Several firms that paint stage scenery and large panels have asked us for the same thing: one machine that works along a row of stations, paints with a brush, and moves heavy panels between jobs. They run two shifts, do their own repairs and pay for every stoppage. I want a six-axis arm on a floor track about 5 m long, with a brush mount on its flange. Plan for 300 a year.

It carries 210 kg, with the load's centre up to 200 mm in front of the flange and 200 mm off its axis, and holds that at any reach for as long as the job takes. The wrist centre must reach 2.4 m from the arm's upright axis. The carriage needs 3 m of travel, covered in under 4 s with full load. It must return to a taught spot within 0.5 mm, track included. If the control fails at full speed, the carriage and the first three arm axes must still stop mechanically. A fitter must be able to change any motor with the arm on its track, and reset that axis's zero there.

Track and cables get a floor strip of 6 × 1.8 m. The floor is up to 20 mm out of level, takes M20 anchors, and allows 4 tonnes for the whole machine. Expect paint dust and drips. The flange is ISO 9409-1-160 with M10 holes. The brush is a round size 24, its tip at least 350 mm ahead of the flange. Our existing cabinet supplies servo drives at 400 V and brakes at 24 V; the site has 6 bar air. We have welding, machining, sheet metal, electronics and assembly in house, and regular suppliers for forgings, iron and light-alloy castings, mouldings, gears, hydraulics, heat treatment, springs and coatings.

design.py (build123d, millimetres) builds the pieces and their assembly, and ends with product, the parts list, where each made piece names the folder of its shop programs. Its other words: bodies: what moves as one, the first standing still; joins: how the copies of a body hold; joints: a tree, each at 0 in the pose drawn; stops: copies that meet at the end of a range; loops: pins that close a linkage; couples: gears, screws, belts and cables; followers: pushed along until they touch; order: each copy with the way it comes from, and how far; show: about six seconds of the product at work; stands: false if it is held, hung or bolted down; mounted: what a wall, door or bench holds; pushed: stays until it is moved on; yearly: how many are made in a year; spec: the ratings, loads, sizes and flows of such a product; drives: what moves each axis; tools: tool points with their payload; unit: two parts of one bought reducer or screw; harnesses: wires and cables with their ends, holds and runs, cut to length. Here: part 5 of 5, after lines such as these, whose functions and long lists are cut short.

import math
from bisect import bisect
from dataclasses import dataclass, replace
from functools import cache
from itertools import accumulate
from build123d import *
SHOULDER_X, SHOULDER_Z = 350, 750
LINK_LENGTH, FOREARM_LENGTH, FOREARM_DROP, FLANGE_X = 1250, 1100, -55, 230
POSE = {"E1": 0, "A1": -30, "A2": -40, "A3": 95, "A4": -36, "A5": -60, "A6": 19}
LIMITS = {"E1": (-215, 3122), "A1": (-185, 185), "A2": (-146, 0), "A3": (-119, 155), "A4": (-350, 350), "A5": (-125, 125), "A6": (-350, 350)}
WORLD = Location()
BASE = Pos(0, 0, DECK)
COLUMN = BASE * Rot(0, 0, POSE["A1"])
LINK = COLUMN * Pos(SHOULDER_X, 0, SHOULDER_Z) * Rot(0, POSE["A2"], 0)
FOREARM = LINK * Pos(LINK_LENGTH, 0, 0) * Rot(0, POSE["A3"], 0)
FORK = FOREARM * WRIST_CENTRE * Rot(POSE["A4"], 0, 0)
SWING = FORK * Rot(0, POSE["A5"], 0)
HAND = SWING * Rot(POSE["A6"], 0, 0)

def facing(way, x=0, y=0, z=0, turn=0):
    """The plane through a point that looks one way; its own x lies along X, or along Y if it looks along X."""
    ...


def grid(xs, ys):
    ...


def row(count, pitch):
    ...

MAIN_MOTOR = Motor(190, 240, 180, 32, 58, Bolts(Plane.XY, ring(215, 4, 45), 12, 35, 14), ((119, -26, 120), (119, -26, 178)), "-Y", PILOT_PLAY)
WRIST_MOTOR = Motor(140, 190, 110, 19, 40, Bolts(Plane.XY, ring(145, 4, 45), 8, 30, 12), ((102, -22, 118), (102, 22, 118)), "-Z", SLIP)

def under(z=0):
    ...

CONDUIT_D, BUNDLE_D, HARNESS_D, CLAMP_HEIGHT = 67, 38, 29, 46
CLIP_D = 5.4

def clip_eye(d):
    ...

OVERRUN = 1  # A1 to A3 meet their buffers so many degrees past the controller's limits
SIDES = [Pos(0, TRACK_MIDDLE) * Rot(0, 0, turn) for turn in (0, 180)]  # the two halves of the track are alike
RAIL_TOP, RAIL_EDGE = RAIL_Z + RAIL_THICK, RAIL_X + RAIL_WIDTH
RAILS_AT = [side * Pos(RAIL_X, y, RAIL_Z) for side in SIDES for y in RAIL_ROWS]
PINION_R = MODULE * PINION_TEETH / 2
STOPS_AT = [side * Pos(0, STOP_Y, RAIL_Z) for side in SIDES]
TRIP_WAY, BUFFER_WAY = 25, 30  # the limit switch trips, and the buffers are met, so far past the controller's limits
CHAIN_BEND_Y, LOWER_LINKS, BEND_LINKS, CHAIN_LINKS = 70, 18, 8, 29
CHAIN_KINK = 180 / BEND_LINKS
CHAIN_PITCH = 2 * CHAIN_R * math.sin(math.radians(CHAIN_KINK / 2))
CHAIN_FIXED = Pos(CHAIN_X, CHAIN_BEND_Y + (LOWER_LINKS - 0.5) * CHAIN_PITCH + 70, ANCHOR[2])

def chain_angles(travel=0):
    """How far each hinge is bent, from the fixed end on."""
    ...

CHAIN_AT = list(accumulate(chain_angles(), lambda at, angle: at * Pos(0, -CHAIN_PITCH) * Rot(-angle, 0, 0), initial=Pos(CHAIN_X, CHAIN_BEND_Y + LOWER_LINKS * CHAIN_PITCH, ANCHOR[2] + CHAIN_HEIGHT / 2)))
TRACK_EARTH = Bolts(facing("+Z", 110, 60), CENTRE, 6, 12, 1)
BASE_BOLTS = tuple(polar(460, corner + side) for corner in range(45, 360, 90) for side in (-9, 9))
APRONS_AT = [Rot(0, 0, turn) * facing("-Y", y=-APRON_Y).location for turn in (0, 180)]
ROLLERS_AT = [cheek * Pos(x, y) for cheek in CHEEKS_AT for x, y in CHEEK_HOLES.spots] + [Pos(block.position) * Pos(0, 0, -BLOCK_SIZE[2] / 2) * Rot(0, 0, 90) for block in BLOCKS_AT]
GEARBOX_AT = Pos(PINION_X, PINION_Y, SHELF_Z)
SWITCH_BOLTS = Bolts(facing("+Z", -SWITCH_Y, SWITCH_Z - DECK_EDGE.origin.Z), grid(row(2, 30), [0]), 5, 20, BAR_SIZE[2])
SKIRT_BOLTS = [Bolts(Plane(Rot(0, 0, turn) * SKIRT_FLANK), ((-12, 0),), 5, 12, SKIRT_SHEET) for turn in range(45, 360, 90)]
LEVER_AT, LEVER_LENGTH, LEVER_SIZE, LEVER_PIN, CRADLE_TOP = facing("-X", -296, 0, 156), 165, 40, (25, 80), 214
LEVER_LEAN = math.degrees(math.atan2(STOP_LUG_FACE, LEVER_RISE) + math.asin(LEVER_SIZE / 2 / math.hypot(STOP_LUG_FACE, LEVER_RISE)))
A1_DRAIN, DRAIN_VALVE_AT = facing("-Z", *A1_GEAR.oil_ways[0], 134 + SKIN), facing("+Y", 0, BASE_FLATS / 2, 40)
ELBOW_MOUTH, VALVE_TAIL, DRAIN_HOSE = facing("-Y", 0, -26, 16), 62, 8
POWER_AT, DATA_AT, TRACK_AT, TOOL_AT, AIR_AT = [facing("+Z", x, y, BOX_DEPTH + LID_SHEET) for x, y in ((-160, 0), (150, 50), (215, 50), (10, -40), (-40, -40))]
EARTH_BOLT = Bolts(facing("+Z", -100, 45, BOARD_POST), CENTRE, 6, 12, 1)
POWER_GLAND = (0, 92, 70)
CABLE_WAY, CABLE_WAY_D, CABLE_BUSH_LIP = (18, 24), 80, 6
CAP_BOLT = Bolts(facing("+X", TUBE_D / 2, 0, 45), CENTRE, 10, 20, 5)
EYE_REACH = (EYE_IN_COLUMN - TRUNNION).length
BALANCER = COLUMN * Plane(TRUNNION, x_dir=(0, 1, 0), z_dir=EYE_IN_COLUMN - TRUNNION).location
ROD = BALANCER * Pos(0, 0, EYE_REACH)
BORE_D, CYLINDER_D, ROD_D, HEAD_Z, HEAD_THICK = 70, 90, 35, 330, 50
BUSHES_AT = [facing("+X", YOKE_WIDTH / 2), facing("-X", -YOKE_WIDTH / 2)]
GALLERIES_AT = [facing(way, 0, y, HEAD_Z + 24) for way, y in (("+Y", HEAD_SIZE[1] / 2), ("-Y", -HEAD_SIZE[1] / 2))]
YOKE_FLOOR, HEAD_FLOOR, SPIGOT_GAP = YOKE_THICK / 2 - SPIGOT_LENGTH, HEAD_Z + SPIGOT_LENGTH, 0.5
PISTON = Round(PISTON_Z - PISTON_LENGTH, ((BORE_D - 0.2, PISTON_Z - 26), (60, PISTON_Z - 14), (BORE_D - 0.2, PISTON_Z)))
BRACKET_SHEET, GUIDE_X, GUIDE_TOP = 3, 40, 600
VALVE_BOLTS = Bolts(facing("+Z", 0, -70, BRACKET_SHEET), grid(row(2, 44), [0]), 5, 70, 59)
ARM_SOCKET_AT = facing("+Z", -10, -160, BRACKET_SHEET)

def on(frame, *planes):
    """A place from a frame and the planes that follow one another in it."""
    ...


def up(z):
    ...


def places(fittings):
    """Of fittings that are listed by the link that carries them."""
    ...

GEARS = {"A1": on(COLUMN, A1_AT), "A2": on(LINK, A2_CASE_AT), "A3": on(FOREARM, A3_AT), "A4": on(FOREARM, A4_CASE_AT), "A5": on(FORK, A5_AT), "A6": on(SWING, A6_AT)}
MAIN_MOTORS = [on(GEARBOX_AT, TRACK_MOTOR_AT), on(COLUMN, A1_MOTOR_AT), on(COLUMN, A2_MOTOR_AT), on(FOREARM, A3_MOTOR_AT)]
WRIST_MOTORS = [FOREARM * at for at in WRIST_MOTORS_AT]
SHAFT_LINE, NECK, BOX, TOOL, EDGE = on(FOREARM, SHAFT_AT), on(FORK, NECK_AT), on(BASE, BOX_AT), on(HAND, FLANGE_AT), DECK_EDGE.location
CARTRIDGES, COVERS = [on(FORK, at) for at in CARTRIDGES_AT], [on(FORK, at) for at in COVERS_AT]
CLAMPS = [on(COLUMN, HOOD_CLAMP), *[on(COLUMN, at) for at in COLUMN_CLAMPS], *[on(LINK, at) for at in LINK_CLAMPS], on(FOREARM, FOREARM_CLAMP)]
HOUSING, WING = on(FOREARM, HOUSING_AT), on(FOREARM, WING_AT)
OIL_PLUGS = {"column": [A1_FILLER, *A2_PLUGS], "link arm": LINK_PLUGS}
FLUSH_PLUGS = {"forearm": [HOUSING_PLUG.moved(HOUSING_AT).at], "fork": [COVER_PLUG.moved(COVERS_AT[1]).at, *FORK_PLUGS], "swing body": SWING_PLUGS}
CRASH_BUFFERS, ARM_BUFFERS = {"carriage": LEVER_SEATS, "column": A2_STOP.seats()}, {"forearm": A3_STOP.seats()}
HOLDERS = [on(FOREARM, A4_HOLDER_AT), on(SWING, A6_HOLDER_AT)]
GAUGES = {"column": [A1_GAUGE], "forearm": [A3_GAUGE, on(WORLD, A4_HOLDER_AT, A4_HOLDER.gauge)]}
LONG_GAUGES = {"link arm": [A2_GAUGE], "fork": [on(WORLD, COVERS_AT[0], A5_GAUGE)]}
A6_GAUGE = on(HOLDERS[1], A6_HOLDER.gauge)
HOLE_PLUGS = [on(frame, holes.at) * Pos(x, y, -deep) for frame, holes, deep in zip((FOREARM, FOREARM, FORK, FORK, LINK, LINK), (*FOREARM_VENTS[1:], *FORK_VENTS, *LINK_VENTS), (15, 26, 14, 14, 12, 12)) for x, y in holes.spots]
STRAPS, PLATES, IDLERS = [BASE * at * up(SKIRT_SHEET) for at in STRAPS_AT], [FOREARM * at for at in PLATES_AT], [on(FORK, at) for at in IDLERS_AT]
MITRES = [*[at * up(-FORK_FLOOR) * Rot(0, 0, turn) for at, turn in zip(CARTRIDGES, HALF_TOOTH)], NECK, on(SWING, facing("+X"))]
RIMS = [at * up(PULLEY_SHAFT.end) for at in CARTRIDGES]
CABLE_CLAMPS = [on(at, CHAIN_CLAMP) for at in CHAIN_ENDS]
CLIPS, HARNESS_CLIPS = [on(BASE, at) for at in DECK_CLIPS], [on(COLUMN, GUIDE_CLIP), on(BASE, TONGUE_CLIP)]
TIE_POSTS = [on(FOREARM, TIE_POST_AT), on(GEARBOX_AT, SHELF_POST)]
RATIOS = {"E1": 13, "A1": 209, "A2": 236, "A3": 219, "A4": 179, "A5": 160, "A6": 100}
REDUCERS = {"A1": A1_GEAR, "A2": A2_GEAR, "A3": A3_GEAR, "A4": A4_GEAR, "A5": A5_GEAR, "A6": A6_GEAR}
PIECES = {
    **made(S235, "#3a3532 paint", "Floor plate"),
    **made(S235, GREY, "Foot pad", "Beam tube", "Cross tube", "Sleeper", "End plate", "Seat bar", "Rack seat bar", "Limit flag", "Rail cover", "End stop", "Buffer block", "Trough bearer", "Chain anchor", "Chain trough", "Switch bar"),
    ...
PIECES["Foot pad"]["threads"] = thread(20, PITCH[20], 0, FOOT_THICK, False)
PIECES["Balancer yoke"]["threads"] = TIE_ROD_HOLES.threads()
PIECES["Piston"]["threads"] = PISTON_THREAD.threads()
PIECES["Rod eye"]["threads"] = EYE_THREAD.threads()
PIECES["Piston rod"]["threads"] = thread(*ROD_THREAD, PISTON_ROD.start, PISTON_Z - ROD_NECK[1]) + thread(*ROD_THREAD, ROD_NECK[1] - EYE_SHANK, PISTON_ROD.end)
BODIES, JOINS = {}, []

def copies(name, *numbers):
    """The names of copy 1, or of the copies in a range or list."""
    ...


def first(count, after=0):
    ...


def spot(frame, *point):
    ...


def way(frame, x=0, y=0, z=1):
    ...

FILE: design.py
def put(body, name, numbers=1, come=(0, 0, 1), travel=200, join=None):
    """One step. join: (how, and the copy or copies that these are joined to)."""
    names = copies(name, numbers)
    BODIES.setdefault(body, []).extend(names)
    JOINS.extend([copy, other, join[0]] for copy in names for other in (join or ())[1:])
    return {"put": names, "from": come, "travel": travel}


def together(*parts):
    return {**parts[0], "put": [name for step in parts for name in step["put"]]}


def bent(step, *moves):
    """The same step by several straight moves, from its place outward."""
    return {"put": step["put"], "path": [tuple(move) for move in moves]}


def each(body, name, frames, count=1, after=0, z=1, travel=120):
    """The same step at several places, along each one's z."""
    return [put(body, name, first(count, after + k * count), way(frame, z=z), travel) for k, frame in enumerate(frames)]


def fit(name, fittings, *bodies, travel=40):
    """Steps for the fittings of some links."""
    owners = [body for body, planes in fittings.items() for _ in planes]
    return [put(body, name, k, way(at), travel) for k, (body, at) in enumerate(zip(owners, places(fittings)), 1) if body in (bodies or owners)]


def put_seal(place, body, housing, come, number=1):
    return put(body, f"{place} seal", number, come, 150, ("press", housing))


def group(name, come, travel, *parts):
    return [{"group": name, "steps": list(parts)}, {"put": ["@" + name], "from": come, "travel": travel}]


def put_bearing(place, number, housing, shaft, come, outer_on=None, inner_on=None):
    return together(put(housing, f"{place} bearing outer", number, come, 150, outer_on and ("press", outer_on)), put(shaft, f"{place} bearing inner", number, join=inner_on and ("press", inner_on)))


def put_motor(kind, number, frame, body, rotor, *on_shaft, travel=400):
    unit = together(*[put(rotor if part == "rotor" else body, f"{kind} motor {part}", number) for part in ("stator", "rotor", "brake", "resolver")])
    return [*group(f"{kind} motor {number}", way(frame), travel, unit, *on_shaft), put(body, f"{kind} motor screw", first(4, 4 * number - 4), way(frame), 60)]


def put_cartridge(k, body, gear, number):
    frame = CARTRIDGES[k - 1]
    return [*group(f"cartridge {k}", way(frame), 200, put("fork", "Cartridge", k),
                   put_bearing("Cartridge", 2 * k - 1, "fork", body, way(frame, z=-1), f"Cartridge-{k}"), put_bearing("Cartridge", 2 * k, "fork", body, way(frame), f"Cartridge-{k}"),
                   put_seal("Cartridge", "fork", f"Cartridge-{k}", way(frame), k),
                   put(body, "Pulley shaft", k, way(frame), join=("press", *copies("Cartridge bearing inner", 2 * k - 1, 2 * k))), put(body, gear, number, way(frame, z=-1)),
                   put(body, "Spring pin", k, way(MITRES[k - 1], 1, 0, 0), join=("press", f"Pulley shaft-{k}"))),
            put("fork", "Cartridge screw", first(4, 4 * k - 4), way(frame))]


def put_plugs(body, casting, numbers):
    return [put(body, "Hole plug", k, way(HOLE_PLUGS[k - 1]), 60, ("press", casting)) for k in numbers]


def put_harness_clip(body, k):
    at = HARNESS_CLIPS[k - 1]
    return [put(body, "Harness clip", k, way(at)), put(body, "Clip screw", len(CLIPS) + k, way(at)), put(body, "Clip nut", k, way(at, z=-1))]


def put_pulley(body, name, k, come):
    return [put(body, name, 1, come), put(body, "Pulley washer", k, come), put(body, "Pulley screw", k, come)]


DOWN, EAST, WEST = (0, 0, -1), (1, 0, 0), (-1, 0, 0)
LEFT, RIGHT, AHEAD, BEHIND = way(COLUMN, 0, 1, 0), way(COLUMN, 0, -1, 0), way(SHAFT_LINE), way(SHAFT_LINE, z=-1)
TUBES = copies("Beam tube", 1, 2)
CHAIN_BODIES = ["track", *[f"chain link {k}" for k in first(CHAIN_LINKS - 2)]]
ORDER = [
    put("track", "Floor plate", first(4)),
    *[put("track", "Foot pad", first(3, 3 * k), join=("weld", f"Floor plate-{k + 1}")) for k in range(4)],
    *[put("track", "Trough bearer", k, EAST, join=("weld", f"Floor plate-{plate}")) for k, plate in ((1, 1), (2, 2), (3, 1), (4, 1))],
    put("track", "Chain anchor", 1, EAST, join=("weld", "Floor plate-2")), put("track", "Levelling stud", first(12)), put("track", "Levelling nut", first(12)),
    *group("beam", (0, 0, 1), 300, put("track", "Beam tube"), put("track", "Cross tube", first(5), WEST, join=("weld", *TUBES)), put("track", "Beam tube", 2, WEST),
           put("track", "Sleeper", first(6), DOWN, join=("weld", *TUBES)), put("track", "Seat bar", join=("weld", TUBES[0])), put("track", "Rack seat bar", join=("weld", TUBES[1])),
           *[put("track", "End plate", k + 1, way(side, 0, -1, 0), join=("weld", *TUBES)) for k, side in enumerate(SIDES)]),
    put("track", "Limit flag", first(2), WEST), put("track", "Flag washer", first(4), WEST), put("track", "Flag screw", first(4), WEST),
    *[bent(put("track", "Levelling nut", first(6, 12 + 6 * k)), (0, 0, 70), Vector(way(side, 1, 0, 0)) * 200) for k, side in enumerate(SIDES)],
    put("track", "Guide rail", range(1, 9, 2)), put("track", "Guide rail", range(2, 9, 2)), put("track", "Rail screw", first(32)),
    *[put("track", "Rail dowel", first(2, 2 * k), join=("press", f"Guide rail-{k + 1}")) for k in range(len(RAILS_AT))],
    put("track", "Rack"), put("track", "Rack screw", first(12)), put("track", "Rail cover", first(8)), put("track", "Rail cover screw", first(24)),
    put("track", "Chain trough"), put("track", "Chain trough", 2), put("track", "Trough screw", first(8)),
    *group("carriage", (0, -1, 0), 2000, put("carriage", "Deck plate"),
           put("carriage", "Deck rib", first(2), DOWN, join=("weld", "Deck plate-1")), put("carriage", "Cheek", first(2), DOWN, join=("weld", "Deck plate-1")),
           put("carriage", "Apron", first(2), DOWN, 300, ("weld", "Deck plate-1", "Cheek-1", "Cheek-2")), put("carriage", "Drive shelf", 1, (0, 1, 0), join=("weld", "Apron-2")),
           put("carriage", "Striker", 1, (0, 1, 0), join=("weld", "Drive shelf-1")), *[put("carriage", "Block dowel", first(4, 4 * k), way(at), 60, ("press", f"Apron-{k + 1}")) for k, at in enumerate(APRONS_AT)],
           put("carriage", "Chain arm", 1, EAST, join=("weld", "Cheek-1")), put("carriage", "Chain saddle", join=("weld", "Chain arm-1")),
           *each("carriage", "Roller block", APRONS_AT, 2), *each("carriage", "Roller block screw", APRONS_AT, 4),
           *[bent(together(put("carriage", "Follower stud", k), put("carriage", "Follower roller", k)), Vector(way(at)) * -90, (0, 0, -300)) for k, at in reversed(list(enumerate(ROLLERS_AT, 1)))],
           *each("carriage", "Follower nut", ROLLERS_AT[::4], 4, travel=40)),
    *[step for k, at in enumerate(STOPS_AT, 1) for step in group(f"end stop {k}", (0, 0, 1), 300, put("track", "End stop", k), put("track", "Buffer block", k, join=("weld", f"End stop-{k}")),
                                                                 put("track", "Track buffer", first(2, 2 * k - 2), way(at, 0, -1, 0)))],
    put("track", "End stop screw", first(8)),
    *group("track drive", (0, 0, 1), 400, together(put("carriage", "Track gearbox case"), put("pinion", "Track gearbox output")),
           put("pinion", "Pinion", 1, DOWN), put("pinion", "Pinion washer", 1, DOWN), put("pinion", "Pinion screw", 1, DOWN),
           *put_motor("Main", 1, MAIN_MOTORS[0], "carriage", "E1 rotor", put("E1 rotor", "Track gearbox input", 1, WEST), put("E1 rotor", "Input gear screw", 1, WEST))),
    put("carriage", "Gearbox screw", first(4)),
    put("carriage", "Side guard", 1, WEST), put("carriage", "Side guard screw", first(3), WEST),
    *group("limit switch", WEST, 300, put("carriage", "Switch bar"), put("carriage", "Limit switch", 1, EAST), put("carriage", "Limit switch screw", first(2), WEST)),
    put("carriage", "Switch bar screw", first(2), WEST), put("carriage", "Track zero gauge", travel=100),
    put("carriage", "Cable pan"), put("carriage", "Cable pan screw", first(4)),

    *group("base and column", (0, 0, 1), 400, put("column", "Column"), put_seal("A1", "column", "Column-1", DOWN), put("column", "Cable bush", join=("press", "Column-1")), *fit("Crash buffer", CRASH_BUFFERS, "column"),
           together(put("column", "A1 reducer case", 1, DOWN), put("carriage", "A1 reducer carrier")), put("column", "A1 case screw", first(14), DOWN),
           put("column", "Stop lug", 1, DOWN), put("column", "Stop lug screw", first(6), DOWN),
           *group("base", DOWN, 400, put("carriage", "Base"), *fit("Crash buffer", CRASH_BUFFERS, "carriage"), put("stop lever", "Stop lever"), put("carriage", "Lever shim", first(2)),
                  put("carriage", "Lever pin", 1, WEST, join=("press", "Base-1")), put("carriage", "Notch post", join=("press", "Base-1")), put("carriage", "Cable liner", join=("press", "Base-1")),
                  *group("base cover", (0, 0, 1), 320, put("carriage", "Base cover"), *each("carriage", "Seam strap", STRAPS), *each("carriage", "Strap screw", STRAPS, 4), *each("carriage", "Strap nut", STRAPS, 4, z=-1)),
                  *each("carriage", "Base cover screw", [bolts.at.location for bolts in SKIRT_BOLTS])),
           put("carriage", "A1 carrier screw", first(12), DOWN), *fit("Oil plug", OIL_PLUGS, "column"), put("carriage", "Drain elbow", 1, DOWN), put("carriage", "Drain valve", 1, (0, 1, 0))),
    *[bent(put("carriage", name, k), (0, 0, 75), (x / 2, y / 2, 90)) for name in ("Base washer", "Base bolt") for k, (x, y) in enumerate(BASE_BOLTS, 1)],
    put("carriage", "Connector box", 1, EAST), put("carriage", "Box screw", first(4), EAST), put("carriage", "Earth screw", 1, EAST),
    put("carriage", "Resolver board", 1, EAST), put("carriage", "Board screw", first(4), EAST),
    *group("link arm", RIGHT, 400, put("link arm", "Link arm"), *put_plugs("link arm", "Link arm-1", first(2, 6)), put("link arm", "Window plug", 1, LEFT, join=("press", "Link arm-1")),
           together(put("link arm", "A2 reducer case", 1, LEFT), put("column", "A2 reducer carrier")), put("link arm", "A2 case screw", first(20), LEFT)),
    put("column", "A2 carrier screw", first(16), LEFT, 400),
    *group("counterbalance", way(BALANCER, 0, 1, -0.1), 600, put("cylinder", "Balancer yoke"),
           *[put("cylinder", "Trunnion bush", k, way(on(BALANCER, at)), join=("press", "Balancer yoke-1")) for k, at in enumerate(BUSHES_AT, 1)],
           *group("cylinder", way(BALANCER), 200, put("cylinder", "Cylinder"), put("cylinder", "Cylinder seal", 1, way(BALANCER, z=-1)), put("cylinder", "Cylinder seal", 2, way(BALANCER))),
           *[step for k in first(2) for step in group(f"transfer tube {k}", way(BALANCER), 400, put("cylinder", "Transfer tube", k),
                                                      put("cylinder", "Tube seal", 2 * k - 1, way(BALANCER, z=-1)), put("cylinder", "Tube seal", 2 * k, way(BALANCER)))],
           put("cylinder", "Tie rod", first(4), way(BALANCER)),
           *group("piston", way(BALANCER), 500, put("rod", "Piston rod"), put("rod", "Piston", 1, way(BALANCER, z=-1)), put("rod", "Piston seal", 1, way(BALANCER, z=-1))),
           *group("head", way(BALANCER), 400, put("cylinder", "Cylinder head"),
                  *group("gland", way(BALANCER, z=-1), 100, put("cylinder", "Rod gland", join=("press", "Cylinder head-1")), put("cylinder", "Gland seal", 1, way(BALANCER))),
                  *[put("cylinder", name, 1, way(on(BALANCER, at))) for name, at in zip(("Gallery plug", "Burst disc"), GALLERIES_AT)]),
           put("cylinder", "Tie rod nut", first(4), way(BALANCER)), put("cylinder", "Accumulator", first(2), way(BALANCER, z=-1)),
           put("cylinder", "Front shell", 1, way(BALANCER), 600), put("cylinder", "Front shell screw", first(4), way(BALANCER)),
           put("cylinder", "Filling valve", 1, way(BALANCER)), put("cylinder", "Pressure gauge", 1, way(BALANCER)),
           *group("rod eye", way(BALANCER), 200, put("rod", "Rod eye"), put_bearing("Eye", 1, "rod", "link arm", RIGHT, "Rod eye-1"), put("link arm", "Eye spacer", 1, LEFT)),
           put("cylinder", "Rear shell", 1, way(BALANCER, z=-1)), put("cylinder", "Shell lid", 1, way(BALANCER, z=-1)), put("cylinder", "Shell lid screw", first(8), way(BALANCER, z=-1), 250)),
    bent(put("column", "Trunnion pin"), Vector(LEFT) * 88, Vector(way(COLUMN, 6, 1, 0)) * 50, (0, 0, 200)), put("column", "Trunnion pin", 2, RIGHT), put("column", "Trunnion set screw", first(2)),
    put("link arm", "Eye pin", 1, RIGHT), put("link arm", "Eye pin screw", 1, RIGHT),
    *group("cable guide", (0, 0, 1), 600, put("column", "Cable guide"), *put_harness_clip("column", 1)),
    put("column", "Cable guide screw", first(2)),
    *put_motor("Main", 2, MAIN_MOTORS[1], "column", "A1 rotor", put("A1 rotor", "A1 reducer input", 1, DOWN), put("A1 rotor", "Input gear screw", 2, DOWN)),
    *put_motor("Main", 3, MAIN_MOTORS[2], "column", "A2 rotor", put("A2 rotor", "A2 reducer input", 1, RIGHT), put("A2 rotor", "Input gear screw", 3, RIGHT)),

    *group("forearm", LEFT, 400, put("forearm", "Forearm"), *put_plugs("forearm", "Forearm-1", first(4)), *fit("Arm buffer", ARM_BUFFERS, "forearm"),
           together(put("forearm", "A3 reducer case", 1, RIGHT), put("link arm", "A3 reducer carrier")), put("forearm", "A3 case screw", first(16), RIGHT),
           put_seal("A3", "forearm", "A3 reducer case-1", LEFT),
           *[put_bearing("A4 pulley", k, "forearm", "A4 shaft", BEHIND, "Forearm-1") for k in first(2)], put("forearm", "Keeper washer", first(3), BEHIND), put("forearm", "Keeper screw", first(3), BEHIND),
           put("A4 shaft", "A4 pulley", 1, BEHIND, join=("press", *copies("A4 pulley bearing inner", 1, 2))), put("forearm", "Motor belt", 1, BEHIND),
           put_bearing("A5 pulley", 1, "A4 shaft", "A5 shaft", BEHIND, "A4 pulley-1"), put("A5 shaft", "A5 pulley", 1, BEHIND, join=("press", "A5 pulley bearing inner-1")),
           put_bearing("A5 pulley", 2, "A5 shaft", "A6 shaft", BEHIND, "A5 pulley-1"), put("forearm", "Motor belt", 2, BEHIND),
           put("forearm", "Motor plate dowel", first(2), BEHIND, join=("press", "Forearm-1")),
           put("forearm", "Motor plate", 1, BEHIND), put("forearm", "Dust strip", first(2), BEHIND, join=("glue", "Motor plate-1")), put("forearm", "Motor slide", first(2), BEHIND),
           put("forearm", "Motor plate washer", first(12), BEHIND), put("forearm", "Motor plate screw", first(12), BEHIND)),
    put("link arm", "Clamp ring", 1, RIGHT), put("link arm", "A3 carrier screw", first(12), RIGHT),
    *put_motor("Main", 4, MAIN_MOTORS[3], "forearm", "A3 rotor", put("A3 rotor", "A3 reducer input", 1, RIGHT), put("A3 rotor", "Input gear seal", 1, RIGHT), put("A3 rotor", "Input gear screw", 4, RIGHT)),
    *put_motor("Wrist", 1, WRIST_MOTORS[0], "forearm", "A4 rotor", *put_pulley("A4 rotor", "A4 motor pulley", 1, AHEAD)),
    *put_motor("Wrist", 2, WRIST_MOTORS[1], "forearm", "A5 rotor", *put_pulley("A5 rotor", "A5 motor pulley", 2, AHEAD)),
    *put_motor("Wrist", 3, WRIST_MOTORS[2], "forearm", "A6 shaft", put("A6 shaft", "A6 coupling", 1, AHEAD)),
    *[step for axis in ("A4", "A5") for step in group(f"{axis} tube", AHEAD, 1000, put(f"{axis} shaft", f"{axis} shaft"), put(f"{axis} shaft", f"{axis} steady bush", 1, AHEAD, 500, ("glue", f"{axis} shaft-1")))],
    put("A6 shaft", "A6 shaft", 1, AHEAD, 1100),
    put("forearm", "Wrist housing", 1, AHEAD, 300),
    *group("wrist", AHEAD, 300, put("fork", "Wrist fork"), *put_plugs("fork", "Wrist fork-1", first(2, 4)),
           # The rear bearing is pressed onto the bare quill, the housing onto it over a sleeve behind its outer ring, and the front bearing by both rings at once.
           *group("quill", BEHIND, 200, put("A5 shaft", "Quill"), put_bearing("Quill", 2, "fork", "A5 shaft", AHEAD, "Quill housing-1", "Quill-1"), put("fork", "Quill housing", 1, AHEAD),
                  put_bearing("Quill", 1, "fork", "A5 shaft", AHEAD, "Quill housing-1", "Quill-1"), put_seal("Quill", "fork", "Quill housing-1", BEHIND),
                  put("A5 shaft", "Quill mitre gear", 1, AHEAD, join=("glue", "Quill-1")), put("A5 shaft", "Quill set screw", 1, way(NECK, 1, 0, 0)),
                  *group("stub", AHEAD, 200, put("A6 shaft", "A6 stub"), put_seal("Stub", "A5 shaft", "Quill-1", AHEAD),
                         *[put_bearing(place, 1, "A5 shaft", "A6 shaft", AHEAD, "Quill-1", "A6 stub-1") for place in ("Stub thrust", "Stub")],
                         put("A6 shaft", "Stub shim", 1, AHEAD), put("A6 shaft", "Small mitre gear", 3, AHEAD), put("A6 shaft", "Spring pin", 4, way(NECK, 1, 0, 0), join=("press", "A6 stub-1")))),
           put("fork", "Quill housing screw", first(4), BEHIND), *put_cartridge(1, "A5 cross shaft", "Large mitre gear", 1), *put_cartridge(2, "A6 cross shaft", "Small mitre gear", 1),
           *group("swing body", AHEAD, 400, put("swing body", "Swing body"), *fit("Flush plug", FLUSH_PLUGS, "swing body"),
                  put_seal("Swing", "swing body", "Swing body-1", way(COVERS[1])), put_bearing("Swing", 1, "swing body", "fork", way(COVERS[1]), "Swing body-1"),
                  *group("A6 reducer", way(TOOL), 250, together(put("swing body", "A6 reducer case"), put("flange", "A6 reducer carrier"), put("A6 input", "A6 reducer input")),
                         put("A6 input", "Small mitre gear", 4, way(TOOL, z=-1)), put("A6 input", "Spring pin", 5, way(MITRES[4], 1, 0, 0), join=("press", "A6 reducer input-1"))),
                  put("swing body", "A6 case screw", first(12), way(TOOL))),
           *put_cartridge(3, "A6 middle shaft", "Small mitre gear", 2),
           together(put("fork", "A5 reducer case", 1, way(COVERS[0])), put("swing body", "A5 reducer carrier"), put("A5 input", "A5 reducer input")),
           put("fork", "A5 case screw", first(14), way(COVERS[0])), put("swing body", "A5 carrier screw", first(10), way(COVERS[0])), *put_pulley("A5 input", "A5 input pulley", 3, way(COVERS[0])),
           *each("fork", "Wrist belt", COVERS), *[together(put("fork", "Idler hub", k, way(at)), put("fork", "Idler roller", k)) for k, at in enumerate(IDLERS, 1)], *each("fork", "Idler screw", IDLERS),
           *[put(body, name, k + 1, way(RIMS[k])) for k, body in enumerate(("A5 cross shaft", "A6 cross shaft", "A6 middle shaft")) for name in ("Pulley rim", "Pulley rim screw")],
           put("fork", "Gear cover", 1, way(COVERS[0])), put("fork", "Belt cover", 1, way(COVERS[1])),
           put("fork", "Wrist cover screw", first(12), way(COVERS[0])), put("fork", "Wrist cover screw", first(14, 12), way(COVERS[1])),
           put("fork", "Fork flange", 1, BEHIND), put("fork", "Fork screw", first(20), BEHIND),
           *group("A4 reducer", BEHIND, 200, together(put("forearm", "A4 reducer case"), put("fork", "A4 reducer carrier"), put("A4 shaft", "A4 reducer input")), put("forearm", "A4 case screw", first(20), AHEAD)),
           put("fork", "A4 carrier screw", first(12), BEHIND)),
    put("flange", "Tool flange", 1, way(TOOL)), put("flange", "A6 carrier screw", first(8), way(TOOL)), put("flange", "Tool dowel", 1, way(TOOL), join=("press", "Tool flange-1")),

    put("flange", "Brush disc", 1, way(TOOL)), put("flange", "Tool screw", first(6), way(TOOL)),
    put("flange", "Brush holder", 1, way(TOOL), join=("weld", "Brush disc-1")), put("flange", "Bracket tube", 1, way(TOOL), join=("weld", "Brush disc-1")),
    *group("bridge", way(TOOL), 400, put("flange", "Bracket tube", 2), put("flange", "Tee clamp", 1, way(TOOL, 0, 1, 0), join=("clamp", "Bracket tube-2", "Brush holder-1")),
           put("flange", "Elbow clamp", 1, way(TOOL, 0, -1, 0), join=("clamp", "Bracket tube-2", "Bracket tube-1"))),
    put("flange", "Brush", 1, way(TOOL)), put("flange", "Brush set screw", 1, way(TOOL, 1, 0, 0)),

    put("column", "Pocket washer", first(2), LEFT), put("column", "Pocket screw", first(2), LEFT),
    *fit("Oil plug", OIL_PLUGS, "link arm"), *[put("forearm", name, 1, way(on(HOUSING, CAP_BOLT.at))) for name in ("Housing cap", "Housing cap screw")],
    *[step for body, name, at in zip(("forearm", "swing body"), ("A4 gauge holder", "Gauge holder"), HOLDERS) for step in (put(body, name, 1, way(at), 40), put(body, f"{name} screw", first(2), way(at), 40))],
    *fit("Zero gauge", GAUGES), *fit("Long zero gauge", LONG_GAUGES, travel=80), put("swing body", "Short zero gauge", 1, way(A6_GAUGE), 40),
    *[step for body, a, b in (("column", 1, 4), ("link arm", 4, 6), ("forearm", 6, 7)) for step in (*each(body, "Conduit clamp", CLAMPS[a:b], after=a), *each(body, "Conduit clamp screw", CLAMPS[a:b], 2, 2 * a))],
    *group("hood", way(COLUMN, -1, 0, 0), 300, put("column", "Cable hood"), put("column", "Hood cheek", 1, LEFT),
           *each("column", "Conduit clamp", CLAMPS[:1]), *each("column", "Conduit clamp screw", CLAMPS[:1], 2), *each("column", "Hood nut", CLAMPS[:1], 2, z=-1)),
    put("column", "Hood screw", first(2), way(COLUMN, -1, 0, 0)), put("column", "Top bracket"), put("column", "Top bracket screw", first(2)), *fit("Flush plug", FLUSH_PLUGS, "forearm", "fork"),
    put("forearm", "Tie post", 1, LEFT), put("forearm", "Media bracket", 1, LEFT), put("forearm", "Media bracket screw", first(2), LEFT),
    put("forearm", "Air manifold", 1, AHEAD), put("forearm", "Manifold screw", first(2), AHEAD), put("forearm", "Manifold nut", first(2), BEHIND, 60),
    put("forearm", "Tool socket", 1, AHEAD), put("forearm", "Socket nut", 4, BEHIND, 60),
    *group("harness tongue", EAST, 250, put("carriage", "Harness tongue"), *put_harness_clip("carriage", 2)), put("carriage", "Tongue screw", first(2), EAST),
    *group("connector panel", EAST, 200, put("carriage", "Connector panel"), put("carriage", "Power socket", 1, EAST), put("carriage", "Socket screw", first(4), EAST), put("carriage", "Power socket nut", first(4), WEST),
           put("carriage", "Round socket", 3, EAST), put("carriage", "Socket nut", 3, WEST), put("carriage", "Air coupling", 1, EAST), put("carriage", "Air coupling nut", 1, WEST)),
    *group("board lid", EAST, 200, put("carriage", "Board lid"), put("carriage", "Round socket", first(2), EAST), put("carriage", "Socket nut", first(2), WEST)),
    put("carriage", "Lid screw", first(8), EAST, 60), put("carriage", "Power plug", 1, EAST),
    together(put("track", "Energy chain end", 1, (0, -1, 0), 3200), *[put(body, ("Outer chain link", "Inner chain link")[k % 2], (k + 1) // 2) for k, body in enumerate(CHAIN_BODIES[1:], 1)], put("carriage", "Energy chain end", 2)),
    *[step for k, body in enumerate(("track", "carriage")) for step in (put(body, "Chain screw", first(2, 2 * k)), put(body, "Cable clamp", k + 1), put(body, "Cable clamp screw", first(2, 2 * k)))],
    *each("carriage", "Cable clip", CLIPS, travel=40), *each("carriage", "Clip screw", CLIPS, travel=40), put("carriage", "Long tie post"), put("track", "Track earth screw"),
]


# ---------------------------------------------------------------- motion
def hinge(name, base, moves, frame, axis=(0, 0, 1)):
    limits = {"range": [v - POSE[name] for v in LIMITS[name]]} if name in LIMITS else {}
    return {"name": name, "type": "hinge", "on": base, "moves": moves, "at": spot(frame, 0, 0, 0), "axis": way(frame, *axis), **limits}


def spin(body, base, frame):
    return hinge(body, base, body, frame)


def stops(axis, block, *buffers):
    return [{"joint": axis, "at": limit + side * OVERRUN - POSE[axis], "between": [block, buffer]} for limit, side, buffer in zip(LIMITS[axis], (-1, 1), buffers)]


def geared(follows, axis, sense=1, output="carrier"):
    """A reducer's input follows its joint."""
    return {"follows": follows, "drive": axis, "ratio": sense * RATIOS[axis], "between": [f"{axis} reducer input-1", f"{axis} reducer {output}-1"], "unit": True}


def drive(axis, kind, number, rated, peak, speed, **more):
    return {"joint": axis, "by": [f"{kind} motor stator-{number}", f"{kind} motor rotor-{number}"], "rated": rated, "peak": peak, "speed": speed, "brake": True, **more}


CHAIN_JOINTS = [hinge(f"chain {k}", CHAIN_BODIES[k - 1], CHAIN_BODIES[k], CHAIN_AT[k], WEST) for k in first(CHAIN_LINKS - 2)]
for joint, angle in list(zip(CHAIN_JOINTS, chain_angles()))[1:]:
    joint.update(limp=True, range=[-CHAIN_KINK - angle, CHAIN_KINK - angle])


def reach(x, y, z, seconds, brush=EAST, twist=0):
    centre = (BASE.inverse() * FORK).position + (x, y, z)
    out, high, forearm = math.hypot(centre.X, centre.Y) - SHOULDER_X, centre.Z - SHOULDER_Z, math.hypot(FOREARM_LENGTH, FOREARM_DROP)
    elbow = math.acos((out**2 + high**2 - LINK_LENGTH**2 - forearm**2) / (2 * LINK_LENGTH * forearm))
    shoulder = math.atan2(high, out) + math.atan2(forearm * math.sin(elbow), LINK_LENGTH + forearm * math.cos(elbow))
    a1, a2, a3 = map(math.degrees, (math.atan2(centre.Y, centre.X), -shoulder, elbow + math.atan2(FOREARM_DROP, FOREARM_LENGTH)))
    along, left, above = way((Rot(0, 0, a1) * Rot(0, a2 + a3, 0)).inverse(), *brush)
    a4 = math.degrees(math.atan(-left / above))
    a5 = -math.copysign(math.degrees(math.acos(along)), above)
    angles = {"A1": a1, "A2": a2, "A3": a3, "A4": a4, "A5": a5, "A6": POSE["A6"] + twist}
    return {"move": {axis: round(angle - POSE[axis], 1) for axis, angle in angles.items()}, "seconds": seconds}


def roll(links):
    bends = [[angle - rest for angle, rest in zip(chain_angles(k * CHAIN_PITCH), chain_angles())] for k in links]
    return [{"move": {"E1": k * CHAIN_PITCH, **{f"chain {n}": bend[n - 1] for n in range(BEND_LINKS, CHAIN_LINKS - 2)}}, "seconds": 0.07, "steady": True} for k, bend in zip(links, bends)]


SHOW = [
    reach(0, 250, 350, 0.45), reach(0, 500, 0, 0.45), reach(0, 250, -350, 0.45), reach(0, 0, 0, 0.45),
    reach(-200, 1500, -300, 1.01, DOWN), reach(-200, 1500, -480, 0.57, DOWN, 90), reach(-150, 1100, 100, 1.01), *roll(range(1, 19)),
    reach(0, 1000, 900, 0.57), reach(0, 1400, 300, 0.45), reach(0, 600, 300, 0.45), reach(0, 1000, 900, 0.45), reach(-150, 0, 0, 0.68), *roll(range(17, -1, -1)),
    {"move": dict.fromkeys(REDUCERS, 0), "seconds": 0.34},
]


# ---------------------------------------------------------------- wiring
# The cabinet, with the breakers and fuses of every rail, is left out; its cables and the track's earth lead end open at the energy chain's fixed end.
#   400 V from seven servo amplifiers: E1 and A1 to A3 14 A (42 A peak) on 4 mm2, A4 to A6 6 A (18 A peak) on 1.5 mm2, each with its earth.
#     E1 has a cable of its own; the others come by the motor cable, the power plug and the arm harness.
#   24 V, 7 A from the brake outputs: a pair beside each motor's phases, 1 A each. The brakes hold when it is off.
#   24 V, 0.3 A from the control supply: by the data cable to the resolver board, which reads the resolvers on J1 to J7 and answers over RS-485.
#   24 V to the limit switch, which is in the stop circuit. That circuit and the pendant's stop button open the cabinet's two contactors and drop the brakes.
#   24 V signals from the cabinet's inputs and outputs, 0.3 A each, and the site's 6 bar air: through the energy chain and the arm to the forearm's tool socket and manifold.
RESOLVERS = (*REDUCERS, "E1")
BOARD_PLUGS = [*grid([-35], row(6, 16)), (52, 8), (54, -16)]
DATA_NETS = ("+24V", "GND", "DATA_A", "DATA_B")
TOOL_NETS, AIR_HOSE = [f"TOOL{k}" for k in first(6)], {"kind": "PU hose 6x4", "d": 6}
CORE_COLOURS = ("white", "brown", "green", "yellow", "grey", "pink", "black")
RESOLVER_CABLE = "7x0.14 screened robot cable"  # three twisted pairs, and the screen's drain wire
MOTOR_LEADS = {"U": "black", "V": "black", "PE": "green-yellow", "W": "black", "BRAKE+": "red", "BRAKE-": "blue"}
MOTORS = {axis: (f"{kind} motor stator-{k}", motor, frame) for kind, motor, frames, axes in (("Main", MAIN_MOTOR, MAIN_MOTORS, ("E1", "A1", "A2", "A3")), ("Wrist", WRIST_MOTOR, WRIST_MOTORS, ("A4", "A5", "A6")))
          for k, (axis, frame) in enumerate(zip(axes, frames), 1)}


def resolver_nets(axis):
    return "EXC+", "EXC-", f"{axis}_SIN+", f"{axis}_SIN-", f"{axis}_COS+", f"{axis}_COS-", "SCREEN"


def motor_leads(axis):
    """Net, size in mm2, colour and amps of each pin of a motor's power plug."""
    size, amps = (4, 14) if MOTORS[axis][1] is MAIN_MOTOR else (1.5, 6)
    return [(f"{axis}_{lead}", 0.5, colour, 1) if "BRAKE" in lead else ("PE", size, colour, 0) if lead == "PE" else (f"{axis}_{lead}", size, colour, amps) for lead, colour in MOTOR_LEADS.items()]


def end(copy, by, frame, **more):
    return {"on": copy, "by": by, "at": spot(frame, 0, 0, 0), "out": way(frame), "row": way(frame, 1, 0, 0), **more}


def motor_ends(*axes):
    ends = {}
    for axis in axes:
        copy, motor, frame = MOTORS[axis]
        for use, plug, mouth in zip(("power", "resolver"), ("M23 6", "M23 12"), motor.sockets):
            ends[f"{axis} {use}"] = end(copy, plug, on(frame, facing(motor.socket_way, *mouth)), keyed="marked with its axis, and cut to reach that motor only")
    return ends


def fork(frame, at, along, **more):
    """A breakout, or with more words a hold."""
    return {"at": spot(frame, *at), "along": way(frame, *along), **more}


def clamps(name, frames, eye=(0, 0, CLAMP_HEIGHT)):
    return {f"{name.lower()} {k}": fork(frame, eye, (1, 0, 0), by=f"{name}-{k}") for k, frame in enumerate(frames, 1)}


def signal_cable(start, finish, nets, kind="6x0.14 screened robot cable", d=5):
    return {"kind": kind, "d": d, "from": start, "to": finish, "cores": [[net, str(pin), str(pin), colour, 0.3] for pin, (net, colour) in enumerate(zip(nets, CORE_COLOURS), 1)]}


def run(start, length, finish, frame=WORLD, *points, **more):
    return {"via": [start, length, *[spot(frame, *point) for point in points], finish], **more}


def pigtail(name, ref, socket, at, nets, length):
    """From the board to a socket in its lid."""
    return {"name": name, "after": "Board screw-4", "ends": {"board": {"board": "Resolver board-1", "ref": ref}, "socket": end(socket, "lead", on(BOX, at, under(-14)), pitch=2)},
            "runs": [run("board", length, "socket", cover="twisted")], "wires": [[net, f"board.{pin}", f"socket.{pin}", f"AWG24 {colour}", 0.3] for pin, (net, colour) in enumerate(zip(nets, CORE_COLOURS), 1)]}


ARM_LEADS = [(axis, pin, *lead) for axis in REDUCERS for pin, lead in enumerate(motor_leads(axis), 1)]
SOCKET_BACK = on(BOX, POWER_AT, under(-10))
CONDUIT, SLEEVE = {"cover": "conduit 50"}, {"cover": "sleeve"}
ARM_HARNESS = {
    "name": "Arm", "after": "Socket nut-4",
    "ends": {
        "X30": end("Power socket-1", "ferrule", SOCKET_BACK, pins={str(k): spot(SOCKET_BACK, x, y, 0) for k, (x, y) in enumerate(grid(row(4, 7), row(10, 7)), 1) if k <= len(ARM_LEADS) + 1}),
        "earth": {"on": "Earth screw-1", "by": "ring M6", "at": spot(on(BOX, EARTH_BOLT.at), 0, 0, 0), "out": way(BOX, 1, -0.5, 0), "row": way(BOX)},
        **{f"J{k}": {"board": "Resolver board-1", "ref": f"J{k}", "keyed": "marked with its axis"} for k in first(6)},
        **motor_ends(*REDUCERS),
        "tool in": end("Round socket-3", "solder", on(BOX, TOOL_AT, under(-14)), pitch=2), "tool out": end("Tool socket-1", "solder", on(WING, ARM_SOCKET_AT, under(-14)), pitch=2),
        "air in": end("Air coupling-1", "fitting", on(BOX, AIR_AT, under(-14))), "air out": end("Air manifold-1", "fitting", on(WING, VALVE_BOLTS.at, facing("+Y", 0, 66, 44))),
    },
    "holds": {
        "tunnel": fork(BASE, (420, 0, 54), WEST), "board": fork(BOX, (60, 0, 80), (1, 0, 0)),
        "tongue": fork(HARNESS_CLIPS[1], clip_eye(HARNESS_D), (-1, 0, 0), by="Harness clip-2", after="Tongue screw-2"),
        "guide": fork(HARNESS_CLIPS[0], clip_eye(HARNESS_D), (-1, 0, 0), by="Harness clip-1"), "column": fork(COLUMN, (GUIDE_X - 16, CABLE_WAY[1], GUIDE_TOP + 20), (0, 0, 1)),
        **clamps("Conduit clamp", CLAMPS),
        "media": fork(CLAMPS[6], (70, 0, CLAMP_HEIGHT), (1, 0, 0)), "elbow": fork(FOREARM, (-30, 150, 215), (-1, 0, 0)),
        "post": fork(FOREARM, (-113, 150, 130), (0, 0, -1), tie="Tie post-1"), "motors": fork(FOREARM, (-125, 150, 50), (0, 0, -1)),
    },
    "runs": [
        run("X30", 270, "tunnel", BASE, (522, -70, 72), (490, -20, 56), cover="ties"), run("earth", 175, "tunnel"), run("tool in", 155, "tunnel"), run("air in", 160, "tunnel"), run("tunnel", 160, "board"),
        *[run("board", 120, f"J{k}") for k in first(6)],
        # Through A1 the cores lie unbound in a sleeve, untwisted at A1 = 0, from a loop in the pan: 185 degrees in 0.65 m along the axis, where cores of 6 mm bear 195.
        run("tunnel", 36, "tongue"), run("tongue", 1200, "guide", BASE, (220, 0, 50), (110, 0, -60), (20, 0, -100), (-50, 0, -20), (0, 0, 170), (0, 0, 330), **SLEEVE), run("guide", 32, "column"),
        run("column", 415, "A1 power", COLUMN, (70, 110, 690), (70, 240, 600), **SLEEVE), run("column", 385, "A1 resolver", COLUMN, (50, 110, 710), (50, 240, 650)),
        run("column", 395, "A2 power", COLUMN, (70, 70, 680), (110, 110, 610), (190, 140, 580), **SLEEVE), run("column", 400, "A2 resolver", COLUMN, (60, 90, 670), (110, 160, 610), (190, 200, 590)),
        run("column", 815, "conduit clamp 1", COLUMN, (-90, 10, 725), (-260, 10, 600), (-420, 90, 490), **SLEEVE),
        run("conduit clamp 1", 600, "conduit clamp 2", COLUMN, (-300, 450, 400), **CONDUIT), run("conduit clamp 2", 582, "conduit clamp 3", COLUMN, (260, 424, 392), **CONDUIT),
        run("conduit clamp 3", 510, "conduit clamp 4", COLUMN, (496, -30, 392), **CONDUIT),
        run("conduit clamp 4", 950, "conduit clamp 5", COLUMN, (290, -420, 520), (380, -400, 720), **CONDUIT), run("conduit clamp 5", 482, "conduit clamp 6", **CONDUIT),
        run("conduit clamp 6", 1110, "conduit clamp 7", LINK, (950, -355, -10), (1190, -370, -70), (1320, -250, -320), **CONDUIT),
        run("conduit clamp 7", 70, "media"), run("media", 540, "tool out", FOREARM, (230, 160, 50), (240, 175, -170)), run("media", 380, "air out", FOREARM, (320, 130, 180), (385, 180, 120)),
        run("media", 415, "elbow", FOREARM, (180, 145, 200), **SLEEVE), run("elbow", 135, "post", **SLEEVE), run("post", 85, "motors", **SLEEVE),
        run("elbow", 250, "A4 power", **SLEEVE), run("elbow", 275, "A4 resolver"),
        run("motors", 165, "A6 power", **SLEEVE), run("motors", 200, "A6 resolver"), run("motors", 315, "A5 power", **SLEEVE), run("motors", 360, "A5 resolver"),
        run("motors", 305, "A3 power", FOREARM, (-120, 180, -150), **SLEEVE), run("motors", 405, "A3 resolver", FOREARM, (-110, 215, -185)),
    ],
    "wires": [*[[net, f"X30.{k}", f"{axis} power.{pin}", f"{size} mm2 flex {colour} 600 V", amps] for k, (axis, pin, net, size, colour, amps) in enumerate(ARM_LEADS, 1)],
              ["PE", f"X30.{len(ARM_LEADS) + 1}", "earth.1", "4 mm2 flex green-yellow"]],
    "cables": [*[signal_cable(f"J{k}", f"{axis} resolver", resolver_nets(axis), RESOLVER_CABLE) for k, axis in enumerate(REDUCERS, 1)],
               signal_cable("tool in", "tool out", TOOL_NETS), {**AIR_HOSE, "from": "air in", "to": "air out"}],
}

CABINET = {name: {"by": "open", "at": spot(CABLE_CLAMPS[0], -400, y, -16), "out": way(CABLE_CLAMPS[0], 1, 0, 0)} for name, y in zip(("air", "X20", "X21", "X7", "X11", "X60"), row(6, 30))}
TRACK_HARNESS = {
    "name": "Track",
    "ends": {
        **CABINET, **motor_ends("E1"),
        "X30": end("Power socket-1", "heavy-duty 40", on(BOX, POWER_AT, facing("+Y", *POWER_GLAND)), drawn="Power plug-1", amps=40),
        "X31": end("Round socket-1", "M23 12", on(BOX, DATA_AT, up(22)), keyed="insert coded N"), "X32": end("Round socket-2", "M23 12", on(BOX, TRACK_AT, up(22)), keyed="insert coded S"),
        "X61": end("Round socket-3", "M23 12", on(BOX, TOOL_AT, up(22)), keyed="insert coded H"), "air coupling": end("Air coupling-1", "fitting", on(BOX, AIR_AT, up(22))),
        "switch": end("Limit switch-1", "M12 4", on(EDGE, SWITCH_BOLTS.at, facing("-X", -34, 0, -25))),
    },
    "holds": {
        "floor": fork(CABLE_CLAMPS[0], (-60, 0, CLAMP_HEIGHT), (1, 0, 0)), **clamps("Cable clamp", CABLE_CLAMPS[:2]), "saddle": fork(CABLE_CLAMPS[1], (-60, 0, CLAMP_HEIGHT), (1, 0, 0)),
        "post": fork(TIE_POSTS[1], (9, 12, 160), (-4, 3, 0), tie="Long tie post-1"), **clamps("Cable clip", CLIPS, clip_eye(CLIP_D)),
    },
    "runs": [
        *[run(name, 362, "floor") for name in CABINET], run("floor", 60, "cable clamp 1"),
        run("cable clamp 1", round((CHAIN_LINKS - 1) * CHAIN_PITCH + 255), "cable clamp 2", chain=True), run("cable clamp 2", 60, "saddle"),
        run("saddle", 1210, "X30", WORLD, (790, 640, 720), (740, 300, 860), (660, -60, 840)), run("saddle", 640, "X31", WORLD, (850, 560, 640), (810, 250, 660)), run("saddle", 540, "X32", WORLD, (800, 560, 650), (770, 300, 660)),
        run("saddle", 780, "X61", WORLD, (870, 560, 640), (860, 250, 690), (790, 40, 600)), run("saddle", 900, "air coupling", WORLD, (885, 560, 640), (880, 250, 700), (780, -20, 600)),
        run("saddle", 740, "post", WORLD, (620, 720, 560), cover="ties"), run("post", 200, "E1 power"), run("post", 150, "E1 resolver"),
        run("saddle", 465, "cable clip 1", WORLD, (700, 580, 520)), *[run(f"cable clip {k}", 291, f"cable clip {k + 1}") for k in first(3)],
        run("cable clip 4", 210, "cable clip 5", WORLD, (-515, 490, 490)), run("cable clip 5", 430, "switch", WORLD, (-515, 290, 400), (-490, 290, 220)),
    ],
    "cables": [
        {"kind": "25x4 + 12x0.5 screened robot cable", "d": 26, "from": "X20", "to": "X30", "cores": [*[[net, str(k), str(k), f"{colour} {size} mm2", amps] for k, (_, _, net, size, colour, amps) in enumerate(ARM_LEADS, 1)], ["PE", "37", "37", "green-yellow", 0]]},
        {"kind": "6x4 screened robot cable", "d": 13, "from": "X7", "to": "E1 power", "cores": [[net, str(k), str(k), f"{colour} {size} mm2", amps] for k, (net, size, colour, amps) in enumerate(motor_leads("E1"), 1)]},
        signal_cable("X21", "X31", DATA_NETS, "4x0.5 screened robot cable", 7), signal_cable("X32", "E1 resolver", resolver_nets("E1"), RESOLVER_CABLE),
        signal_cable("X11", "switch", ("STOP_24V", "LIMIT_A", "STOP_0V", "LIMIT_B"), "4x0.25 robot cable"),
        signal_cable("X60", "X61", TOOL_NETS), {**AIR_HOSE, "from": "air", "to": "air coupling"},
    ],
}
EARTH_AT = on(CHAIN_FIXED, TRACK_EARTH.at)
EARTH_LEAD = {
    "name": "Track earth",
    "ends": {"cabinet": {"by": "open", "at": spot(EARTH_AT, 0, 395, -24), "out": (0, -1, 0)}, "track": {"on": "Track earth screw-1", "by": "ring M6", "at": spot(EARTH_AT, 0, 0, 0), "out": (0, 1, 0), "row": (0, 0, 1)}},
    "runs": [run("cabinet", 400, "track")], "wires": [["PE", "cabinet.1", "track.1", "10 mm2 flex green-yellow"]],
}
OIL_DRAIN = {
    "name": "A1 oil drain", "after": "Drain valve-1",
    "ends": {"elbow": end("Drain elbow-1", "fitting", on(BASE, A1_DRAIN, ELBOW_MOUTH)), "valve": end("Drain valve-1", "fitting", on(BASE, DRAIN_VALVE_AT, under(-VALVE_TAIL)))},
    "runs": [run("elbow", 420, "valve")], "cables": [{"kind": "PA hose 8x6", "d": DRAIN_HOSE, "from": "elbow", "to": "valve"}],
}
HARNESSES = [ARM_HARNESS, TRACK_HARNESS, EARTH_LEAD, OIL_DRAIN, pigtail("Data lead", "J8", "Round socket-1", DATA_AT, DATA_NETS, 160), pigtail("Track resolver lead", "J7", "Round socket-2", TRACK_AT, resolver_nets("E1"), 125)]

product = {
    "name": "Six-axis arm on a floor track",
    "yearly": 300,
    "pieces": PIECES,
    "bodies": BODIES,
    "joins": JOINS,
    "joints": [
        {"name": "E1", "type": "slide", "on": "track", "moves": "carriage", "at": (0, 0, RAIL_TOP), "axis": (0, 1, 0), "range": LIMITS["E1"]},
        hinge("A1", "carriage", "column", GEARS["A1"]),
        hinge("A2", "column", "link arm", LINK, (0, 1, 0)),
        hinge("A3", "link arm", "forearm", FOREARM, (0, 1, 0)),
        hinge("A4", "forearm", "fork", FORK, (1, 0, 0)),
        hinge("A5", "fork", "swing body", SWING, (0, 1, 0)),
        hinge("A6", "swing body", "flange", HAND, (1, 0, 0)),
        {**hinge("stop lever", "carriage", "stop lever", on(BASE, LEVER_AT)), "range": [-2 * LEVER_LEAN, 0]},
        hinge("trunnion", "column", "cylinder", BALANCER, (1, 0, 0)),
        {"name": "stroke", "type": "slide", "on": "cylinder", "moves": "rod", "at": spot(BALANCER, 0, 0, HEAD_Z), "axis": way(BALANCER), "range": [YOKE_FLOOR - PISTON.start + 1 - EYE_REACH, HEAD_FLOOR - PISTON.end - 1 - EYE_REACH]},
        spin("pinion", "carriage", GEARBOX_AT), spin("E1 rotor", "carriage", MAIN_MOTORS[0]),
        spin("A1 rotor", "column", MAIN_MOTORS[1]), spin("A2 rotor", "column", MAIN_MOTORS[2]), spin("A3 rotor", "forearm", MAIN_MOTORS[3]),
        spin("A4 rotor", "forearm", WRIST_MOTORS[0]), spin("A5 rotor", "forearm", WRIST_MOTORS[1]),
        spin("A4 shaft", "forearm", NECK), spin("A5 shaft", "fork", NECK), spin("A6 shaft", "fork", NECK),
        spin("A5 cross shaft", "fork", CARTRIDGES[0]), spin("A6 cross shaft", "fork", CARTRIDGES[1]), spin("A6 middle shaft", "swing body", CARTRIDGES[2]),
        spin("A5 input", "fork", GEARS["A5"]), spin("A6 input", "swing body", MITRES[4]),
        *CHAIN_JOINTS,
    ],
    "loops": [{"between": ["rod", "link arm"], "at": spot(ROD, 0, 0, 0), "axis": LEFT}, {"between": [CHAIN_BODIES[-1], "carriage"], "at": spot(CHAIN_AT[-1], 0, 0, 0), "axis": WEST}],
    "stops": [
        {"joint": "E1", "at": LIMITS["E1"][0] - BUFFER_WAY, "between": ["Apron-1", "Track buffer-3"]}, {"joint": "E1", "at": LIMITS["E1"][1] + BUFFER_WAY, "between": ["Striker-1", "Track buffer-1"]},
        # A1 is stopped where its lug has pushed the lever onto a buffer
        {"joint": "stop lever", "at": 0, "between": ["Stop lever-1", "Crash buffer-1"]}, {"joint": "stop lever", "at": -2 * LEVER_LEAN, "between": ["Stop lever-1", "Crash buffer-2"]},
        *stops("A2", "Link arm-1", "Crash buffer-3", "Crash buffer-4"), *stops("A3", "Link arm-1", "Arm buffer-1", "Arm buffer-2"),
    ],
    "followers": [{"joint": "stop lever", "between": ["Stop lever-1", "Stop lug-1"], "pushed": True}],
    "couples": [
        {"follows": "pinion", "drive": "E1", "ratio": math.degrees(1 / PINION_R), "between": ["Pinion-1", "Rack-1"]},
        {"follows": "E1 rotor", "drive": "pinion", "ratio": RATIOS["E1"], "between": ["Track gearbox input-1", "Track gearbox output-1"], "unit": True},
        geared("A1 rotor", "A1"), geared("A2 rotor", "A2", -1, "case"), geared("A3 rotor", "A3", -1), geared("A4 shaft", "A4"), geared("A5 input", "A5"), geared("A6 input", "A6", -1),
        {"follows": "A4 rotor", "drive": "A4 shaft", "between": ["A4 motor pulley-1", "A4 pulley-1"], "belt": "Motor belt-1"},
        {"follows": "A5 cross shaft", "drive": "A5 input", "between": ["Pulley shaft-1", "A5 input pulley-1"], "belt": "Wrist belt-1"},
        {"follows": "A5 shaft", "drive": "A5 cross shaft", "ratio": -1, "between": ["Quill mitre gear-1", "Large mitre gear-1"]},
        {"follows": "A5 rotor", "drive": "A5 shaft", "between": ["A5 motor pulley-1", "A5 pulley-1"], "belt": "Motor belt-2"},
        {"follows": "A6 middle shaft", "drive": "A6 input", "ratio": -1, "between": ["Small mitre gear-2", "Small mitre gear-4"]},
        {"follows": "A6 cross shaft", "drive": "A6 middle shaft", "between": ["Pulley shaft-2", "Pulley shaft-3"], "belt": "Wrist belt-2"},
        {"follows": "A6 shaft", "drive": "A6 cross shaft", "ratio": -1, "between": ["Small mitre gear-3", "Small mitre gear-1"]},
    ],
    "drives": [
        drive("E1", "Main", 1, 4000, 8000, 1450), drive("A1", "Main", 2, 3900, 10000, 77), drive("A2", "Main", 3, 4500, 12000, 75), drive("A3", "Main", 4, 4200, 11000, 75),  # A1 to A3 are capped in the servo drives, for their crash buffers
        drive("A4", "Wrist", 1, 1100, 2400, 100), drive("A5", "Wrist", 2, 1090, 1530, 110, **{"with": "A4"}),
        drive("A6", "Wrist", 3, 600, 1300, 184, **{"with": "A4"}),  # its motor turns with A5 too
    ],
    "tools": [{"on": "Tool flange-1", "at": spot(TOOL, 0, 0, 0), "payload_kg": 210}],
    "harnesses": HARNESSES,
    "order": ORDER,
    "show": SHOW,
    "mounted": copies("Floor plate", first(4)),  # by the site's M20 anchors, inside its fence or scanners (ISO 10218-2)
    "stands": False,
    "spec": {"grams": 3450000,
             "volts": 400, "mates": [["Tool flange-1", "PCD 160"]], "loads": [{"on": "Tool flange-1", "newtons": 2060, "way": DOWN, "at": spot(TOOL, 0, 0, 0)}, {"in": "Cylinder-1", "bar": 160}]},
}
